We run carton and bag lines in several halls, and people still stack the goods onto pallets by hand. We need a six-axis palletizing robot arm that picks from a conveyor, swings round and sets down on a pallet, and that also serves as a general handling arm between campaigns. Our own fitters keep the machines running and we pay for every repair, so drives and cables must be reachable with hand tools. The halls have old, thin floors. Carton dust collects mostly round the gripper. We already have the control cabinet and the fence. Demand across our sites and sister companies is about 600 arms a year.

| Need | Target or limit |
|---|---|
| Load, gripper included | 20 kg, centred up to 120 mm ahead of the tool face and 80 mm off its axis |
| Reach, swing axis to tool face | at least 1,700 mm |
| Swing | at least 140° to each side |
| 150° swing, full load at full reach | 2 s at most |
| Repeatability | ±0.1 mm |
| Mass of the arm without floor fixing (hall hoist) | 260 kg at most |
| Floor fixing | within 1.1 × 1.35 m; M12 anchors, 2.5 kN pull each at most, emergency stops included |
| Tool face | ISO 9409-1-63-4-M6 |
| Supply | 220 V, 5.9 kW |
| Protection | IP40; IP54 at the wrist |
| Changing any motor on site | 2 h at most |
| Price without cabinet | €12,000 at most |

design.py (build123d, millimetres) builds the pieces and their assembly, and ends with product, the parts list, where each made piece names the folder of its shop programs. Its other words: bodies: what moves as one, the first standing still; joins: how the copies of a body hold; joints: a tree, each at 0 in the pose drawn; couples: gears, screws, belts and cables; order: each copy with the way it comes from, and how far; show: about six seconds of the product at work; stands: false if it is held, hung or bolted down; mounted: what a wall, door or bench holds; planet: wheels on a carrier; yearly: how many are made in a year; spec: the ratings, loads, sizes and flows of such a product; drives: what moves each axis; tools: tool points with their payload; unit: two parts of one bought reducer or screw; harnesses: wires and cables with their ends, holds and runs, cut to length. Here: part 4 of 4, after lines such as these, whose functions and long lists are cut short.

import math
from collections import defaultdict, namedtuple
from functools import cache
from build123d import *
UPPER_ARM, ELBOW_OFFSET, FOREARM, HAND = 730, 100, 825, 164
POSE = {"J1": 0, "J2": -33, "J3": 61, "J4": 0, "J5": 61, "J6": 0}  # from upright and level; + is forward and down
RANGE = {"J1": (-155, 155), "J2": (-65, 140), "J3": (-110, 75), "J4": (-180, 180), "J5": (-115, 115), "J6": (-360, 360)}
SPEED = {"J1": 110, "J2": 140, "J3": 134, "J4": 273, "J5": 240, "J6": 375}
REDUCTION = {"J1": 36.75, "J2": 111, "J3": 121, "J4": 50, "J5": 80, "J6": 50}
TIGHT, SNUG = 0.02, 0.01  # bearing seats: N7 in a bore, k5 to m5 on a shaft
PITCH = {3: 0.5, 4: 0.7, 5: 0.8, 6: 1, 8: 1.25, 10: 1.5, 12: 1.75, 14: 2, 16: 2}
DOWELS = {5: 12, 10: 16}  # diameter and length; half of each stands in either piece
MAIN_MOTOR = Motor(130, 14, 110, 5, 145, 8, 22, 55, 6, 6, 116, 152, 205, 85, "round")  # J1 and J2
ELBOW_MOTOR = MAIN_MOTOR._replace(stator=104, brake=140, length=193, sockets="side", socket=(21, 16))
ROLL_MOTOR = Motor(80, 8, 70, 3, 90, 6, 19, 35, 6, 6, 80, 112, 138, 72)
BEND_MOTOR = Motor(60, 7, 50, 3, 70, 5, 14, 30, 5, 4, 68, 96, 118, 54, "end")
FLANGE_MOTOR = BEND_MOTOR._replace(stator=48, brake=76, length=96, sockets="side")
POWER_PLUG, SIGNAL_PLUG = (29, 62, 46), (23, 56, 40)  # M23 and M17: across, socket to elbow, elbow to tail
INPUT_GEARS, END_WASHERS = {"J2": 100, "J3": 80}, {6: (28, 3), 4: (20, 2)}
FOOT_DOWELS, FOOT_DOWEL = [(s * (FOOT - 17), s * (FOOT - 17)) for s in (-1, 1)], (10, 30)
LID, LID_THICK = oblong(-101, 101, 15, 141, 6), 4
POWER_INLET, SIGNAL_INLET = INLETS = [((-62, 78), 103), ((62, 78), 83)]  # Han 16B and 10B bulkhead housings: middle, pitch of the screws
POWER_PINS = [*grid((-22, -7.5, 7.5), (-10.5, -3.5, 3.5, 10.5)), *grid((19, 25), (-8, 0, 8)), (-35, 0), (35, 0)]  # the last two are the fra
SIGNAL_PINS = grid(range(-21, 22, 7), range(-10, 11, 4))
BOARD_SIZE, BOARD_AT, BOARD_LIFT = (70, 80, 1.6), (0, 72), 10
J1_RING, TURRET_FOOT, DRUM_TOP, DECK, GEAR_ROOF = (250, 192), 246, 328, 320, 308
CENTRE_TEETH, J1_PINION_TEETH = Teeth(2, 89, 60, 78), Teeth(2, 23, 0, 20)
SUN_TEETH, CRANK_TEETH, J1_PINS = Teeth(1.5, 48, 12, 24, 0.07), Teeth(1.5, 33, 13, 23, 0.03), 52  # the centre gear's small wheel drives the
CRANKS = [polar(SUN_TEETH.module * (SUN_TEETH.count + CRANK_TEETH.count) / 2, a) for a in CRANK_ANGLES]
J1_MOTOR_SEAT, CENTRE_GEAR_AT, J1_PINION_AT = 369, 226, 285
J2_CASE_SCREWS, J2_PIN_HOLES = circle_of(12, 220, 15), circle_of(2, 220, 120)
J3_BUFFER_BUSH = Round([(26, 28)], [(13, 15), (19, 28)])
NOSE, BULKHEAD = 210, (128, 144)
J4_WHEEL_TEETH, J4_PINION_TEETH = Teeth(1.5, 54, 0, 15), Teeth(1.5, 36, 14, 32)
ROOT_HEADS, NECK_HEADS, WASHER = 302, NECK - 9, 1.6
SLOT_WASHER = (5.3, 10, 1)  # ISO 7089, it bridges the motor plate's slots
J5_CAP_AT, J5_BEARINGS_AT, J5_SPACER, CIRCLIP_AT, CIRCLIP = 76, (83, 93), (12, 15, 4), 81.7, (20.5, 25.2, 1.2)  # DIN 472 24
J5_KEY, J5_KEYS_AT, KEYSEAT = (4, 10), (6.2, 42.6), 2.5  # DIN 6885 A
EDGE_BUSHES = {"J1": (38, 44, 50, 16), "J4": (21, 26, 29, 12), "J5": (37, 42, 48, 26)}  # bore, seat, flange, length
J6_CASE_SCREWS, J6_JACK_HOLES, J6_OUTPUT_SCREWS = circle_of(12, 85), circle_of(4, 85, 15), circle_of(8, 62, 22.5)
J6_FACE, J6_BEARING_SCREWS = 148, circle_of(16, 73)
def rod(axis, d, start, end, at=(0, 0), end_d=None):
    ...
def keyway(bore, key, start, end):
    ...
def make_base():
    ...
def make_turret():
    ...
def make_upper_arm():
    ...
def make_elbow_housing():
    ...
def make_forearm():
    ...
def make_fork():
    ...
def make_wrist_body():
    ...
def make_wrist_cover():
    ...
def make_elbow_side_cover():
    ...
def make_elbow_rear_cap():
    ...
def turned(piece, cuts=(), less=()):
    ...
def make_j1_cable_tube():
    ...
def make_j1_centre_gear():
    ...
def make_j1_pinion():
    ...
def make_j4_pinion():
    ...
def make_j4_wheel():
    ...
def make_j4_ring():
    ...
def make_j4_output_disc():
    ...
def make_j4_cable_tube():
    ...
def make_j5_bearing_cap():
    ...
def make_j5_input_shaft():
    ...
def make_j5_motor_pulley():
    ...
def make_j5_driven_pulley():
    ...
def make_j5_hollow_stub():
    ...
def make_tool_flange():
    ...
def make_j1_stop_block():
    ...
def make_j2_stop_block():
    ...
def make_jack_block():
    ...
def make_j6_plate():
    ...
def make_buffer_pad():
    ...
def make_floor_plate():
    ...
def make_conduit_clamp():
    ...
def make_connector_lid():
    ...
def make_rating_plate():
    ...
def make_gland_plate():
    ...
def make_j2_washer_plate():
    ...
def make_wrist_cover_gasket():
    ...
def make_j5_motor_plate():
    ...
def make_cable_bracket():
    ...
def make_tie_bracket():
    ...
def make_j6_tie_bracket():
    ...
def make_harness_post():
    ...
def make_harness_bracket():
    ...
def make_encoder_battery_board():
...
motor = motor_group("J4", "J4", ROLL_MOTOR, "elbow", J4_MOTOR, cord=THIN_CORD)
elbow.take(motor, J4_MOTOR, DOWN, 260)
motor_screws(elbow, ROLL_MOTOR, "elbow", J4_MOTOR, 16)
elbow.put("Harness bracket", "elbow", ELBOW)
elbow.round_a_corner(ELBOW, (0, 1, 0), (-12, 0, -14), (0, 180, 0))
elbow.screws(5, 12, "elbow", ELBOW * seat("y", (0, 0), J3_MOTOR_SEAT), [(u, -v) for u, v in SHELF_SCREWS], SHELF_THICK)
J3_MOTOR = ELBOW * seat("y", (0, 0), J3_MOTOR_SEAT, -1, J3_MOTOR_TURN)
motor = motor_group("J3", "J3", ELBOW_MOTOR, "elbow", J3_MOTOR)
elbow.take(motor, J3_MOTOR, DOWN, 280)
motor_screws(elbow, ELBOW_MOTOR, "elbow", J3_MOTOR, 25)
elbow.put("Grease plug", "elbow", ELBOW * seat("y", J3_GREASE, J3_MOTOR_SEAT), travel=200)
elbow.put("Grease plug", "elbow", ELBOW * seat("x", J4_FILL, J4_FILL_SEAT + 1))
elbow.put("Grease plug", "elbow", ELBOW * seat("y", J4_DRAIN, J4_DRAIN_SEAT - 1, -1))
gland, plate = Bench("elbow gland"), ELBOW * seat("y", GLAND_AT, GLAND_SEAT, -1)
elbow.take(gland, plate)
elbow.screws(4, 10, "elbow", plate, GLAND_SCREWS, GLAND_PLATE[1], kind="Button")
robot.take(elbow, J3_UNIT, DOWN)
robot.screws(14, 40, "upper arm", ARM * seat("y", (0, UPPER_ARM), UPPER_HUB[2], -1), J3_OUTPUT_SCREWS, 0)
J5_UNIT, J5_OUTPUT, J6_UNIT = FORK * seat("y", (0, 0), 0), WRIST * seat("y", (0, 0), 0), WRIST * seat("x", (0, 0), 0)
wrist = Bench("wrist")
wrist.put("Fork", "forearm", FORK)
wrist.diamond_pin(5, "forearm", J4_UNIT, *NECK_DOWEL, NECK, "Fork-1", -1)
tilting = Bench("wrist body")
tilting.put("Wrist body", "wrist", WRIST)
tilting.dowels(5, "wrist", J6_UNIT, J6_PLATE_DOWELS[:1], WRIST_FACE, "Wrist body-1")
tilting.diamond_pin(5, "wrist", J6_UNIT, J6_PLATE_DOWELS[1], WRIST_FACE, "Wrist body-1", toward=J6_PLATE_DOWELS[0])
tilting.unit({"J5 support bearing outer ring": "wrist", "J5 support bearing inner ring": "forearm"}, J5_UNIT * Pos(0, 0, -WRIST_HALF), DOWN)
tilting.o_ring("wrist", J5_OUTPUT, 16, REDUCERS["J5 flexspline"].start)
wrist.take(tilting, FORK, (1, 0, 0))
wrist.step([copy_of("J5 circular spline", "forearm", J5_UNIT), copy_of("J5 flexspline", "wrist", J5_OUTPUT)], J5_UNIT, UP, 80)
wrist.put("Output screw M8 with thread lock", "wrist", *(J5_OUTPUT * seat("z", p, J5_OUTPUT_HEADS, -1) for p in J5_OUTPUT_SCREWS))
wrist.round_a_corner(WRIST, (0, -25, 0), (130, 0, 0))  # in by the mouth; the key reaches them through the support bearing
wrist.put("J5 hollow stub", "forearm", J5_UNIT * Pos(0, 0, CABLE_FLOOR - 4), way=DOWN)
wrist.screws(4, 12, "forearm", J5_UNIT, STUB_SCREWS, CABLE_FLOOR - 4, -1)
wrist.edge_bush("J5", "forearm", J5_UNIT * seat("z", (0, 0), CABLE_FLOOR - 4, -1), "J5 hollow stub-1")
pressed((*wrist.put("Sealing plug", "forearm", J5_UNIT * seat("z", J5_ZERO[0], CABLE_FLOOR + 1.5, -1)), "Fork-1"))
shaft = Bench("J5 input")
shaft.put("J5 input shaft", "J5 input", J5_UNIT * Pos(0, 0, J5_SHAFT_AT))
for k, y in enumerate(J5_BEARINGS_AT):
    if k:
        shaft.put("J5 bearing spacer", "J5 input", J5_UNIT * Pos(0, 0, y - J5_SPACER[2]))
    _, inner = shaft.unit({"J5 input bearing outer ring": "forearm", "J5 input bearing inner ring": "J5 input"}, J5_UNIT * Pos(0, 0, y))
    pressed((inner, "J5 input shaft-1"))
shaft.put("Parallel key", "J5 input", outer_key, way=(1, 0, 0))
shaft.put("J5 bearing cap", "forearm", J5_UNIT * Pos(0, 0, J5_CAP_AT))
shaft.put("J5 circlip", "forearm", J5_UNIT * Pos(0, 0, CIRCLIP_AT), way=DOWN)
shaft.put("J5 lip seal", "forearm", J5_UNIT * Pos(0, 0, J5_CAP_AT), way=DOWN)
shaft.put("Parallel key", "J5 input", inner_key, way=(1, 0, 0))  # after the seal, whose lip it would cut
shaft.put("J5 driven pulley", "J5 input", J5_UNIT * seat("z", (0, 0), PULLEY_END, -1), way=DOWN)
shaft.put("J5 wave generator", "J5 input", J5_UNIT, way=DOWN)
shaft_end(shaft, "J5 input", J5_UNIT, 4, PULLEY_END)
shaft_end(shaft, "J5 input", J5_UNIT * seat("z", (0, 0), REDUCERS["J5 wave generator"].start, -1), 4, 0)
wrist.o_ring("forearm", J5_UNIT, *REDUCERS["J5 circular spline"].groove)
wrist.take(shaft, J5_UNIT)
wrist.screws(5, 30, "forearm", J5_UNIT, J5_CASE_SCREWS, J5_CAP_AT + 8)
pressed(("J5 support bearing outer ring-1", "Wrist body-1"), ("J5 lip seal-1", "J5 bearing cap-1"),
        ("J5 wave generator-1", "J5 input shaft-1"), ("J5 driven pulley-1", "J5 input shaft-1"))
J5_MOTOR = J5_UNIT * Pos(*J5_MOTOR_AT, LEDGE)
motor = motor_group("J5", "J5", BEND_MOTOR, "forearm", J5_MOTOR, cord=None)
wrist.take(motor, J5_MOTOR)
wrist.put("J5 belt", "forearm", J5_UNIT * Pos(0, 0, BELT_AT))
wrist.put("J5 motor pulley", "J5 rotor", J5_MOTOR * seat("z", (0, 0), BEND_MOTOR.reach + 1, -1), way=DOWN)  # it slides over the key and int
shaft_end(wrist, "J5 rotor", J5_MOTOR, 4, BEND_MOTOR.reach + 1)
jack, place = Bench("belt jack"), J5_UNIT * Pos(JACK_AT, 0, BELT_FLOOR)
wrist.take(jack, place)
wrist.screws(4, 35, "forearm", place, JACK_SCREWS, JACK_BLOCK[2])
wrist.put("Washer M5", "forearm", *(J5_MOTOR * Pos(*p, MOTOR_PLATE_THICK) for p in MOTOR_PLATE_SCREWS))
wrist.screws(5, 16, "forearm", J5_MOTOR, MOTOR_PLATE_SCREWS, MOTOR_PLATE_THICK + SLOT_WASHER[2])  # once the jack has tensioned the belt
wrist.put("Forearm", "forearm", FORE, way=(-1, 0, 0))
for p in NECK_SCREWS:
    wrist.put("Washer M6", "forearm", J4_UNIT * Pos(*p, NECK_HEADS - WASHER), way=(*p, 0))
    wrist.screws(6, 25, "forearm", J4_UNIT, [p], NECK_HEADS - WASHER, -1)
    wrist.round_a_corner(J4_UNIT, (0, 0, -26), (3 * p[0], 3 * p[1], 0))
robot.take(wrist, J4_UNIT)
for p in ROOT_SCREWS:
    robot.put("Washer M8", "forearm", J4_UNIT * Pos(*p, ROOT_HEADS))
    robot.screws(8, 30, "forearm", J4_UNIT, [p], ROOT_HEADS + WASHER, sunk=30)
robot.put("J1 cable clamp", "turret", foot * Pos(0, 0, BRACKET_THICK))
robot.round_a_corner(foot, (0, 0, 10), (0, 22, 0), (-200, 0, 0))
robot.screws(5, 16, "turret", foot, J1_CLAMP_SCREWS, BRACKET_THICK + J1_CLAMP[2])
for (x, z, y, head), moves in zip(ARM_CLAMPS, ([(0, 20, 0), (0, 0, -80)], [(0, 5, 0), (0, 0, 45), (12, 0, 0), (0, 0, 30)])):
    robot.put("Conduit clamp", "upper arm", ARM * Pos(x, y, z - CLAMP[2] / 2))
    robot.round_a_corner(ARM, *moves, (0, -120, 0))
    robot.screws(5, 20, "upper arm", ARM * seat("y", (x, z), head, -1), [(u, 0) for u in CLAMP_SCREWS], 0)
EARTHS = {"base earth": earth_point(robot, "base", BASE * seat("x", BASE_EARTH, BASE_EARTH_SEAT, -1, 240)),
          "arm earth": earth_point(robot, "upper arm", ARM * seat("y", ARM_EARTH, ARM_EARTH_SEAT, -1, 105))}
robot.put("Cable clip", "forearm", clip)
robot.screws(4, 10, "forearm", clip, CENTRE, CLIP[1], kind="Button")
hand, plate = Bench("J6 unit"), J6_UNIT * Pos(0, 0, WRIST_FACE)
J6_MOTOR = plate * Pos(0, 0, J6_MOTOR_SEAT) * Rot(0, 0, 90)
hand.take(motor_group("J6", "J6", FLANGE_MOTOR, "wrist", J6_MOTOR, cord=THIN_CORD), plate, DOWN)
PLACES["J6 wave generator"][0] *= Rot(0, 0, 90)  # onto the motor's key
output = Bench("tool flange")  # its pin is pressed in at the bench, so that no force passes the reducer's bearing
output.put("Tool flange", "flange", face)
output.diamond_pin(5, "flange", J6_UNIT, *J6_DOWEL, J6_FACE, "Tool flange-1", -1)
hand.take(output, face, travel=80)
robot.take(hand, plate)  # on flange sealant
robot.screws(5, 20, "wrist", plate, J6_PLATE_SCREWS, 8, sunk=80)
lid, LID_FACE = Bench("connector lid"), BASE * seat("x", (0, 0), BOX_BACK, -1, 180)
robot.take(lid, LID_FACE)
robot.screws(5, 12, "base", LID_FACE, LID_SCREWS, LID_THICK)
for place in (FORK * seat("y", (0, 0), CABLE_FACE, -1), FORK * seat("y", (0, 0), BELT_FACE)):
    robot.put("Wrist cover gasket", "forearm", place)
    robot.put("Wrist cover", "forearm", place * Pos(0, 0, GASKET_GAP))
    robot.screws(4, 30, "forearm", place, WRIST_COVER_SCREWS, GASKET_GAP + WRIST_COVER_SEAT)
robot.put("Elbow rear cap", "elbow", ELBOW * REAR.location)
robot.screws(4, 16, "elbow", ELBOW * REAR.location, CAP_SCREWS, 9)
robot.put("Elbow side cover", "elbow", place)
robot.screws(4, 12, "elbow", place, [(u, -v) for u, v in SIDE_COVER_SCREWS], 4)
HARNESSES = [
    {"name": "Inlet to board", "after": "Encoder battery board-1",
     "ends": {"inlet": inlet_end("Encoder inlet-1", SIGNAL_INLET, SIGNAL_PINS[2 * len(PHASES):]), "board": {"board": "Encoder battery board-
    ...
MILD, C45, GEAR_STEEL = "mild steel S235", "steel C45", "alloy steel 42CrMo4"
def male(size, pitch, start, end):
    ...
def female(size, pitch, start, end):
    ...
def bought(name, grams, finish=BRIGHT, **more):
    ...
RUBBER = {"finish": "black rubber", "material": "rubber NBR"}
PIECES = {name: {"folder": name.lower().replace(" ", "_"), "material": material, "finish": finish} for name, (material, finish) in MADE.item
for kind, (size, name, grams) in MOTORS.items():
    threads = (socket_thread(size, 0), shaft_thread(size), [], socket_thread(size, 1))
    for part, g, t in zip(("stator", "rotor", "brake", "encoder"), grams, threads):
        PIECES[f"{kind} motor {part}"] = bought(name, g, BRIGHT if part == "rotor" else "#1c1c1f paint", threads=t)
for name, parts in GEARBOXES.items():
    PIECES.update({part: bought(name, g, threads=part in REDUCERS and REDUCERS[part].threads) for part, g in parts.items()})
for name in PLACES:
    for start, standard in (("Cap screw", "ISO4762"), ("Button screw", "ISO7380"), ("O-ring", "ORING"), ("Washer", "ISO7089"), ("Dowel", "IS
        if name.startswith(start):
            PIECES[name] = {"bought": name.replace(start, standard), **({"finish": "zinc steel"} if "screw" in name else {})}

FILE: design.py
PIECES.update({
    "Dowel 10x16": bought("hardened dowel pin ISO 8734 10 m6 x 16", 10), "Spring washer M16": bought("spring washer DIN 7980 16", 7),
    "Earth screw": {"bought": "ISO4762 M4x6", "finish": "zinc steel"}, "Earth lock washer": bought("serrated lock washer DIN 6798 A 4.3", 0.2),
    "Shaft screw M6 with thread lock": {"bought": "ISO4762 M6x16"}, "Shaft screw M4 with thread lock": {"bought": "ISO7380 M4x10"},
    "Output screw M8 with thread lock": {"bought": "ISO4762 M8x16", "finish": "zinc steel"},
    "Jack bolt": {"bought": "ISO4017 M4x30"}, "Lock nut M4": {"bought": "ISO4032 M4"},
    "Grease plug": {"bought": "ISO4026 M10x10", "finish": "zinc steel"},
    "End washer M6": bought("shaft end washer 6.4 x 28 x 3", 14), "End washer M4": bought("shaft end washer 4.3 x 20 x 2", 5),
    **{f"Diamond pin {d}x{long}": bought(f"hardened diamond locating pin {d} x {long}, press-fit shank", g) for d, long, g in ((5, DOWELS[5], 2), (10, DOWELS[10], 8), (*FOOT_DOWEL, 15))},
    "Parallel key": bought("parallel key DIN 6885 A 4x4x10", 1),
    "J1 gear bearing inner ring": bought("ball bearing 6812, 60 x 78 x 10", 45), "J1 gear bearing outer ring": bought("ball bearing 6812, 60 x 78 x 10", 60),
    "J5 support bearing inner ring": bought("ball bearing 6810-2RS, 50 x 65 x 7", 22), "J5 support bearing outer ring": bought("ball bearing 6810-2RS, 50 x 65 x 7", 30),
    "J5 input bearing inner ring": {"bought": "BEARING 6901"}, "J5 input bearing outer ring": {"bought": "BEARING 6901"},  # shielded, greased for life
    "J5 bearing spacer": bought("ground spacer ring 12 x 15 x 4", 2), "J5 circlip": bought("circlip DIN 472 24 x 1.2", 1, "blackened steel", flexible=True),
    "J5 lip seal": bought("radial shaft seal 15 x 24 x 5", 2, **RUBBER), "Sealing plug": bought("sealing plug for a 6 mm hole", 0.5, **RUBBER),
    **{f"{axis} edge bush": bought(f"push-in cable bush {bore} / {outside} x {long}", 6, "black plastic", material="PA6") for axis, (bore, outside, _, long) in EDGE_BUSHES.items()},
    "J1 cable clamp": bought("split cable entry flange with rubber insert, clamps 23 to 26", 25, "black plastic", material="PA6"),
    "J1 lip seal": bought("radial shaft seal 50 x 65 x 8", 18, **RUBBER), "J4 lip seal": bought("radial shaft seal 32 x 42 x 7", 7, **RUBBER),
    "J2 face seal": bought("V-ring seal 176 x 190 x 9", 25, **RUBBER),
    "J5 belt": bought("toothed belt HTD 470-5M-9", 16, "black rubber", material="rubber CR"),
    "J3 buffer": bought("buffer 40 x 28, bonded on a steel bush", 25, **RUBBER), "J3 buffer bush": bought("buffer 40 x 28, bonded on a steel bush", 72, material=C45),
    "Conduit gland": bought("conduit gland M40, clamps 24 to 32", 45, "white plastic", material="PA6", threads=male(40, 1.5, 0, -12)),
    "Gland nut": bought("lock nut M40 x 1.5", 8, "white plastic", material="PA6", threads=female(40, 1.5, 0, 6)),
    "Cable clip": bought("P-clip 11.5 mm", 2, "black plastic", material="PA6"),
    "Motor power plug": bought("angled circular plug, 6 poles, 630 V 30 A", 95, "#1f221e paint", threads=female(POWER_PLUG[0] - 6, 1, -10, 0)),
    "Motor encoder plug": bought("angled circular plug, 7 poles, 200 V 5 A", 55, "#1f221e paint", threads=female(SIGNAL_PLUG[0] - 6, 1, -10, 0)),
    "Power inlet": bought("heavy-duty connector 16B, bulkhead housing with modules: 12 pins 40 A, 6 pins 16 A, 500 V, leading earth", 290, "grey paint"),
    "Encoder inlet": bought("heavy-duty connector 10B, bulkhead housing with 42 sockets, 250 V 10 A", 190, "grey paint"),
    "Board spacer": bought("hexagon spacer M3 x 10, male and female", 2, "brass", threads=male(3, PITCH[3], 0, -LID_THICK) + female(3, PITCH[3], BOARD_LIFT, 3)),
})


def copies(name, piece):
    return [place * piece for place in PLACES[name]]


if __name__ == "__main__":
    assembly = Compound(children=[
        *copies("Floor plate", make_floor_plate()),  # Floor plate
        *copies("Base", make_base()),  # Base
        *copies("Connector lid", make_connector_lid()),  # Connector lid
        *copies("Rating plate", make_rating_plate()),  # Rating plate
        *copies("Encoder battery board", make_encoder_battery_board()),  # Encoder battery board
        *copies("J1 cable tube", make_j1_cable_tube()),  # J1 cable tube
        *copies("J1 centre gear", make_j1_centre_gear()),  # J1 centre gear
        *copies("J1 pinion", make_j1_pinion()),  # J1 pinion
        *copies("Turret", make_turret()),  # Turret
        *copies("J1 stop block", make_j1_stop_block()),  # J1 stop block
        *copies("J2 stop block", make_j2_stop_block()),  # J2 stop block
        *copies("Buffer pad", make_buffer_pad()),  # Buffer pad
        *copies("Cable bracket", make_cable_bracket()),  # Cable bracket
        *copies("Tie bracket", make_tie_bracket()),  # Tie bracket
        *copies("Upper arm", make_upper_arm()),  # Upper arm
        *copies("Conduit clamp", make_conduit_clamp()),  # Conduit clamp
        *copies("Elbow housing", make_elbow_housing()),  # Elbow housing
        *copies("Elbow rear cap", make_elbow_rear_cap()),  # Elbow rear cap
        *copies("Elbow side cover", make_elbow_side_cover()),  # Elbow side cover
        *copies("Gland plate", make_gland_plate()),  # Gland plate
        *copies("J4 pinion", make_j4_pinion()),  # J4 pinion
        *copies("J4 wheel", make_j4_wheel()),  # J4 wheel
        *copies("J4 ring", make_j4_ring()),  # J4 ring
        *copies("J4 output disc", make_j4_output_disc()),  # J4 output disc
        *copies("J4 cable tube", make_j4_cable_tube()),  # J4 cable tube
        *copies("Forearm", make_forearm()),  # Forearm
        *copies("Fork", make_fork()),  # Fork
        *copies("Wrist cover", make_wrist_cover()),  # Wrist cover
        *copies("J5 motor plate", make_j5_motor_plate()),  # J5 motor plate
        *copies("Jack block", make_jack_block()),  # Jack block
        *copies("J5 motor pulley", make_j5_motor_pulley()),  # J5 motor pulley
        *copies("J5 driven pulley", make_j5_driven_pulley()),  # J5 driven pulley
        *copies("J5 input shaft", make_j5_input_shaft()),  # J5 input shaft
        *copies("J5 bearing cap", make_j5_bearing_cap()),  # J5 bearing cap
        *copies("J5 hollow stub", make_j5_hollow_stub()),  # J5 hollow stub
        *copies("Wrist body", make_wrist_body()),  # Wrist body
        *copies("J6 plate", make_j6_plate()),  # J6 plate
        *copies("Tool flange", make_tool_flange()),  # Tool flange
        *copies("Harness post", make_harness_post()),  # Harness post
        *copies("Wrist cover gasket", make_wrist_cover_gasket()),  # Wrist cover gasket
        *copies("J6 tie bracket", make_j6_tie_bracket()),  # J6 tie bracket
        *copies("Harness bracket", make_harness_bracket()),  # Harness bracket
        *copies("J2 washer plate", make_j2_washer_plate()),  # J2 washer plate
        *copies("Main motor stator", make_stator(MAIN_MOTOR)),  # Main motor stator
        *copies("Main motor rotor", make_rotor(MAIN_MOTOR)),  # Main motor rotor
        *copies("Main motor brake", make_brake(MAIN_MOTOR)),  # Main motor brake
        *copies("Main motor encoder", make_encoder(MAIN_MOTOR)),  # Main motor encoder
        *copies("J3 motor stator", make_stator(ELBOW_MOTOR)),  # J3 motor stator
        *copies("J3 motor rotor", make_rotor(ELBOW_MOTOR)),  # J3 motor rotor
        *copies("J3 motor brake", make_brake(ELBOW_MOTOR)),  # J3 motor brake
        *copies("J3 motor encoder", make_encoder(ELBOW_MOTOR)),  # J3 motor encoder
        *copies("J4 motor stator", make_stator(ROLL_MOTOR)),  # J4 motor stator
        *copies("J4 motor rotor", make_rotor(ROLL_MOTOR)),  # J4 motor rotor
        *copies("J4 motor brake", make_brake(ROLL_MOTOR)),  # J4 motor brake
        *copies("J4 motor encoder", make_encoder(ROLL_MOTOR)),  # J4 motor encoder
        *copies("J5 motor stator", make_stator(BEND_MOTOR)),  # J5 motor stator
        *copies("J5 motor rotor", make_rotor(BEND_MOTOR)),  # J5 motor rotor
        *copies("J5 motor brake", make_brake(BEND_MOTOR)),  # J5 motor brake
        *copies("J5 motor encoder", make_encoder(BEND_MOTOR)),  # J5 motor encoder
        *copies("J6 motor stator", make_stator(FLANGE_MOTOR)),  # J6 motor stator
        *copies("J6 motor rotor", make_rotor(FLANGE_MOTOR)),  # J6 motor rotor
        *copies("J6 motor brake", make_brake(FLANGE_MOTOR)),  # J6 motor brake
        *copies("J6 motor encoder", make_encoder(FLANGE_MOTOR)),  # J6 motor encoder
        *copies("J1 reducer case", make_reducer_part("J1 reducer case")),  # J1 reducer case
        *copies("J1 reducer carrier", make_reducer_part("J1 reducer carrier", [Pos(*p, CENTRE_GEAR_AT) * crankshaft(0.06) for p in CRANKS])),  # J1 reducer carrier
        *copies("J1 reducer centre bearing", make_reducer_part("J1 reducer centre bearing")),  # J1 reducer centre bearing
        *copies("J1 reducer crank gear", make_crank_gear()),  # J1 reducer crank gear
        *copies("J2 reducer case", make_reducer_part("J2 reducer case", [rod("z", 10, 0, 16, p) for p in J2_PIN_HOLES])),  # J2 reducer case
        *copies("J2 reducer carrier", make_reducer_part("J2 reducer carrier")),  # J2 reducer carrier
        *copies("J2 input gear", make_input_gear(INPUT_GEARS["J2"])),  # J2 input gear
        *copies("J3 reducer case", make_reducer_part("J3 reducer case")),  # J3 reducer case
        *copies("J3 reducer carrier", make_reducer_part("J3 reducer carrier")),  # J3 reducer carrier
        *copies("J3 input gear", make_input_gear(INPUT_GEARS["J3"])),  # J3 input gear
        *copies("J4 circular spline", make_reducer_part("J4 circular spline")),  # J4 circular spline
        *copies("J4 flexspline", make_reducer_part("J4 flexspline")),  # J4 flexspline
        *copies("J4 wave generator", make_reducer_part("J4 wave generator")),  # J4 wave generator
        *copies("J5 circular spline", make_reducer_part("J5 circular spline")),  # J5 circular spline
        *copies("J5 flexspline", make_reducer_part("J5 flexspline")),  # J5 flexspline
        *copies("J5 wave generator", make_reducer_part("J5 wave generator", [keyway(12, J5_KEY[0], 60, 77)])),  # J5 wave generator
        *copies("J6 circular spline", make_reducer_part("J6 circular spline", [rod("z", 4, 107, 117, p) for p in J6_JACK_HOLES])),  # J6 circular spline
        *copies("J6 flexspline", make_reducer_part("J6 flexspline", more=[Pos(*p, J6_FACE - 3) * screw_head(3.8, 1.5, 2) for p in J6_BEARING_SCREWS])),  # J6 flexspline
        *copies("J6 wave generator", make_reducer_part("J6 wave generator", [keyway(FLANGE_MOTOR.shaft, FLANGE_MOTOR.key, 99, 128)])),  # J6 wave generator
        *copies("Washer M5", make_ring(*SLOT_WASHER)),  # Washer M5
        *copies("Washer M6", make_ring(6.4, 12, WASHER)),  # Washer M6
        *copies("Washer M8", make_ring(8.4, 16, WASHER)),  # Washer M8
        *copies("Washer M16", make_ring(17, 30, 3)),  # Washer M16
        *copies("Spring washer M16", make_ring(16.2, 24.4, 3.5)),  # Spring washer M16
        *copies("Earth screw", make_cap_screw(4, 6)),  # Earth screw
        *copies("Earth lock washer", make_ring(4.3, 8, 0.8)),  # Earth lock washer
        *copies("Shaft screw M6 with thread lock", make_cap_screw(6, 16)),  # Shaft screw M6 with thread lock
        *copies("Shaft screw M4 with thread lock", make_button_screw(4, 10)),  # Shaft screw M4 with thread lock
        *copies("Output screw M8 with thread lock", make_cap_screw(8, 16)),  # Output screw M8 with thread lock
        *copies("Jack bolt", make_hex_part(7, 2.8, stud=(4, 30))),  # Jack bolt
        *copies("Lock nut M4", make_hex_part(7, 3.2, 4)),  # Lock nut M4
        *copies("Grease plug", make_grease_plug()),  # Grease plug
        *copies("End washer M6", make_ring(6.4, *END_WASHERS[6])),  # End washer M6
        *copies("End washer M4", make_ring(4.3, *END_WASHERS[4])),  # End washer M4
        *copies("Parallel key", make_key()),  # Parallel key
        *copies("Dowel 5x12", make_dowel(5, DOWELS[5])),  # Dowel 5x12
        *copies("Dowel 10x16", make_dowel(10 + SNUG, DOWELS[10])),  # Dowel 10x16
        *copies("Dowel 10x30", make_dowel(*FOOT_DOWEL)),  # Dowel 10x30
        *copies("Diamond pin 5x12", make_diamond_pin(5, DOWELS[5])),  # Diamond pin 5x12
        *copies("Diamond pin 10x16", make_diamond_pin(10, DOWELS[10])),  # Diamond pin 10x16
        *copies("Diamond pin 10x30", make_diamond_pin(*FOOT_DOWEL)),  # Diamond pin 10x30
        *copies("J1 gear bearing inner ring", make_bearing_ring(60, 78, 10, False)),  # J1 gear bearing inner ring
        *copies("J1 gear bearing outer ring", make_bearing_ring(60, 78, 10, True)),  # J1 gear bearing outer ring
        *copies("J5 support bearing inner ring", make_bearing_ring(50, 65, 7, False)),  # J5 support bearing inner ring
        *copies("J5 support bearing outer ring", make_bearing_ring(50, 65, 7, True)),  # J5 support bearing outer ring
        *copies("J5 input bearing inner ring", make_ring(12, 15.8, 6)),  # J5 input bearing inner ring
        *copies("J5 input bearing outer ring", make_ring(15.9, 24, 6)),  # J5 input bearing outer ring
        *copies("J5 bearing spacer", make_ring(*J5_SPACER)),  # J5 bearing spacer
        *copies("J5 circlip", make_circlip()),  # J5 circlip
        *copies("J1 lip seal", make_lip_seal(50, 65, 8)),  # J1 lip seal
        *copies("J4 lip seal", make_lip_seal(32, 42, 7)),  # J4 lip seal
        *copies("J5 lip seal", make_lip_seal(15, 24, 5)),  # J5 lip seal
        *copies("Sealing plug", make_sealing_plug()),  # Sealing plug
        *copies("J2 face seal", make_ring(176, 190, 9)),  # J2 face seal
        *copies("J5 belt", make_belt()),  # J5 belt
        *copies("J3 buffer", make_j3_buffer()),  # J3 buffer
        *copies("J3 buffer bush", turned(J3_BUFFER_BUSH)),  # J3 buffer bush
        *copies("Conduit gland", make_conduit_gland()),  # Conduit gland
        *copies("Gland nut", make_hex_part(46, 6, 40)),  # Gland nut
        *copies("Cable clip", make_cable_clip()),  # Cable clip
        *copies("J1 cable clamp", make_j1_cable_clamp()),  # J1 cable clamp
        *copies("J1 edge bush", make_edge_bush(*EDGE_BUSHES["J1"])),  # J1 edge bush

        *copies("J4 edge bush", make_edge_bush(*EDGE_BUSHES["J4"])),  # J4 edge bush
        *copies("J5 edge bush", make_edge_bush(*EDGE_BUSHES["J5"])),  # J5 edge bush
        *copies("Motor power plug", make_angled_plug(POWER_PLUG)),  # Motor power plug
        *copies("Motor encoder plug", make_angled_plug(SIGNAL_PLUG)),  # Motor encoder plug
        *copies("Power inlet", make_inlet(POWER_INLET[1], POWER_PINS)),  # Power inlet
        *copies("Encoder inlet", make_inlet(SIGNAL_INLET[1], SIGNAL_PINS)),  # Encoder inlet
        *copies("Board spacer", make_hex_part(5.5, BOARD_LIFT, 3, (3, LID_THICK))),  # Board spacer
        *copies("Button screw M3x6", make_button_screw(3, 6)),  # Button screw M3x6
        *copies("Button screw M4x10", make_button_screw(4, 10)),  # Button screw M4x10
        *copies("Cap screw M4x8", make_cap_screw(4, 8)),  # Cap screw M4x8
        *copies("Cap screw M4x12", make_cap_screw(4, 12)),  # Cap screw M4x12
        *copies("Cap screw M4x16", make_cap_screw(4, 16)),  # Cap screw M4x16
        *copies("Cap screw M4x30", make_cap_screw(4, 30)),  # Cap screw M4x30
        *copies("Cap screw M4x35", make_cap_screw(4, 35)),  # Cap screw M4x35
        *copies("Cap screw M4x40", make_cap_screw(4, 40)),  # Cap screw M4x40
        *copies("Cap screw M5x10", make_cap_screw(5, 10)),  # Cap screw M5x10
        *copies("Cap screw M5x12", make_cap_screw(5, 12)),  # Cap screw M5x12
        *copies("Cap screw M5x16", make_cap_screw(5, 16)),  # Cap screw M5x16
        *copies("Cap screw M5x20", make_cap_screw(5, 20)),  # Cap screw M5x20
        *copies("Cap screw M5x30", make_cap_screw(5, 30)),  # Cap screw M5x30
        *copies("Cap screw M6x16", make_cap_screw(6, 16)),  # Cap screw M6x16
        *copies("Cap screw M6x25", make_cap_screw(6, 25)),  # Cap screw M6x25
        *copies("Cap screw M6x40", make_cap_screw(6, 40)),  # Cap screw M6x40
        *copies("Cap screw M6x60", make_cap_screw(6, 60)),  # Cap screw M6x60
        *copies("Cap screw M8x25", make_cap_screw(8, 25)),  # Cap screw M8x25
        *copies("Cap screw M8x30", make_cap_screw(8, 30)),  # Cap screw M8x30
        *copies("Cap screw M8x40", make_cap_screw(8, 40)),  # Cap screw M8x40
        *copies("Cap screw M10x70", make_cap_screw(10, 70)),  # Cap screw M10x70
        *copies("Cap screw M12x30", make_cap_screw(12, 30)),  # Cap screw M12x30
        *copies("Cap screw M12x35", make_cap_screw(12, 35)),  # Cap screw M12x35
        *copies("Cap screw M12x50", make_cap_screw(12, 50)),  # Cap screw M12x50
        *copies("Cap screw M12x55", make_cap_screw(12, 55)),  # Cap screw M12x55
        *copies("Cap screw M14x40", make_cap_screw(14, 40)),  # Cap screw M14x40
        *copies("Cap screw M16x50", make_cap_screw(16, 50)),  # Cap screw M16x50
        *copies("O-ring 16x2", make_o_ring(16, 2)),  # O-ring 16x2
        *copies("O-ring 26x2", make_o_ring(26, 2)),  # O-ring 26x2
        *copies("O-ring 36x2", make_o_ring(36, 2)),  # O-ring 36x2
        *copies("O-ring 50x1.5", make_o_ring(50, 1.5)),  # O-ring 50x1.5
        *copies("O-ring 52x2", make_o_ring(52, 2)),  # O-ring 52x2
        *copies("O-ring 56x2", make_o_ring(56, 2)),  # O-ring 56x2
        *copies("O-ring 70x1.5", make_o_ring(70, 1.5)),  # O-ring 70x1.5
        *copies("O-ring 72x2", make_o_ring(72, 2)),  # O-ring 72x2
        *copies("O-ring 109x2", make_o_ring(109, 2)),  # O-ring 109x2
        *copies("O-ring 110x2", make_o_ring(110, 2)),  # O-ring 110x2
        *copies("O-ring 160x1.5", make_o_ring(160, 1.5)),  # O-ring 160x1.5
        *copies("O-ring 190x2", make_o_ring(190, 2)),  # O-ring 190x2
        *copies("O-ring 208x2", make_o_ring(208, 2)),  # O-ring 208x2
    ])


def hinge(name, on, moves, frame, axis=UP):
    travel = {"range": [end - POSE[name] for end in RANGE[name]]} if name in RANGE else {}
    return {"name": name, "type": "hinge", "on": on, "moves": moves, "at": point(frame, 0, 0, 0), "axis": heading(frame, *axis), **travel}


def geared(follows, axis, sense, *between):
    return {"follows": follows, "drive": axis, "ratio": sense * REDUCTION[axis], "between": list(between), "unit": True}


def drive(axis, kind, number, rated, peak):
    return {"joint": axis, "by": [f"{kind} motor stator-{number}", f"{kind} motor rotor-{number}"], "rated": rated, "peak": peak, "speed": SPEED[axis], "brake": True}


def level(j1, j2, j3, j6, seconds):
    """A move that keeps the tool flange level."""
    return {"move": {"J1": j1, "J2": j2, "J3": j3, "J4": 0, "J5": -j2 - j3, "J6": j6}, "seconds": seconds}


product = {
    "name": "Six-axis industrial robot arm for handling and palletizing, 20 kg",
    "yearly": 600,
    "pieces": PIECES,
    "bodies": dict(BODIES),
    "joins": JOINS,
    # Each range is that of its axis alone. With the arm far down, the controller's work envelope keeps it off the base and the floor.
    "joints": [
        hinge("J1", "base", "turret", BASE * Pos(0, 0, 220)),
        hinge("J2", "turret", "upper arm", J2_UNIT, DOWN),
        hinge("J3", "upper arm", "elbow", J3_UNIT, DOWN),
        hinge("J4", "elbow", "forearm", J4_UNIT * Pos(0, 0, 252)),
        hinge("J5", "forearm", "wrist", J5_UNIT),
        hinge("J6", "wrist", "flange", J6_UNIT * Pos(0, 0, 126)),
        *(hinge(f"J1 crank {k + 1}", "base", f"J1 crank {k + 1}", place) for k, place in enumerate(CRANK_PLACES)),
        hinge("J1 gear", "turret", "J1 gear", TURRET * Pos(0, 0, GEAR_ROOF)),
        hinge("J1 rotor", "turret", "J1 rotor", J1_MOTOR, DOWN),
        hinge("J2 rotor", "turret", "J2 rotor", J2_MOTOR, DOWN),
        hinge("J3 rotor", "elbow", "J3 rotor", J3_MOTOR, DOWN),
        hinge("J4 gear", "elbow", "J4 gear", J4_UNIT * Pos(0, 0, NOSE)),
        hinge("J4 rotor", "elbow", "J4 rotor", J4_MOTOR),
        hinge("J5 input", "forearm", "J5 input", J5_UNIT * Pos(0, 0, J5_BEARINGS_AT[1])),
        hinge("J5 rotor", "forearm", "J5 rotor", J5_MOTOR),
        hinge("J6 rotor", "wrist", "J6 rotor", J6_MOTOR),
    ],
    "couples": [
        *({"follows": f"J1 crank {k + 1}", "drive": "J1", "ratio": J1_PINS, "between": [f"J1 reducer crank gear-{k + 1}", "J1 reducer case-1"], "unit": True}
          for k in range(len(CRANKS))),
        {"follows": "J1 gear", "drive": "J1 crank 1", "ratio": -REDUCTION["J1"] / J1_PINS, "between": ["J1 centre gear-1", "J1 reducer crank gear-1"], "planet": True},
        {"follows": "J1 rotor", "drive": "J1 gear", "ratio": -CENTRE_TEETH.count / J1_PINION_TEETH.count, "between": ["J1 pinion-1", "J1 centre gear-1"]},
        geared("J2 rotor", "J2", 1, "J2 input gear-1", "J2 reducer carrier-1"),
        geared("J3 rotor", "J3", -1, "J3 input gear-1", "J3 reducer carrier-1"),
        geared("J4 gear", "J4", -1, "J4 wave generator-1", "J4 flexspline-1"),
        {"follows": "J4 rotor", "drive": "J4 gear", "ratio": -J4_WHEEL_TEETH.count / J4_PINION_TEETH.count, "between": ["J4 pinion-1", "J4 wheel-1"]},
        geared("J5 input", "J5", -1, "J5 wave generator-1", "J5 flexspline-1"),
        {"follows": "J5 rotor", "drive": "J5 input", "between": ["J5 motor pulley-1", "J5 driven pulley-1"], "belt": "J5 belt-1"},
        geared("J6 rotor", "J6", -1, "J6 wave generator-1", "J6 flexspline-1"),
    ],
    # The lesser of what the motor gives through its gearing and what the reducer bears
    "drives": [drive("J1", "Main", 1, 980, 2450), drive("J2", "Main", 2, 1050, 2550), drive("J3", "J3", 1, 412, 1029),
               drive("J4", "J4", 1, 76, 216), drive("J5", "J5", 1, 75, 178), drive("J6", "J6", 1, 22, 56)],
    "tools": [{"on": "Tool flange-1", "at": point(FLANGE, HAND, 0, 0), "payload_kg": 20}],
    "harnesses": HARNESSES,
    "order": ORDER,
    "show": [level(-70, 55, -45, 0, 1.2), level(-70, 72, -42, 0, 0.6), level(-70, 40, -50, 0, 0.7), level(88, 45, -58, 180, 1.7),
             level(88, 80, -62, 180, 0.8), {"move": {"J1": 30, "J2": 15, "J3": -75, "J4": 120, "J5": -110, "J6": -90}, "seconds": 1.3},
             level(0, 0, 0, 0, 1.2)],
    "stands": False,
    "mounted": ["Floor plate-1"],  # by four M12 floor anchors, which are left out like the cell's fence
    "spec": {"grams": 230000 + 150000,  # the robot and its floor plate
             "volts": 220, "watts": 5900, "ip": 40},  # of base and arm; the wrist has gaskets and shaft seals, for IP54
}
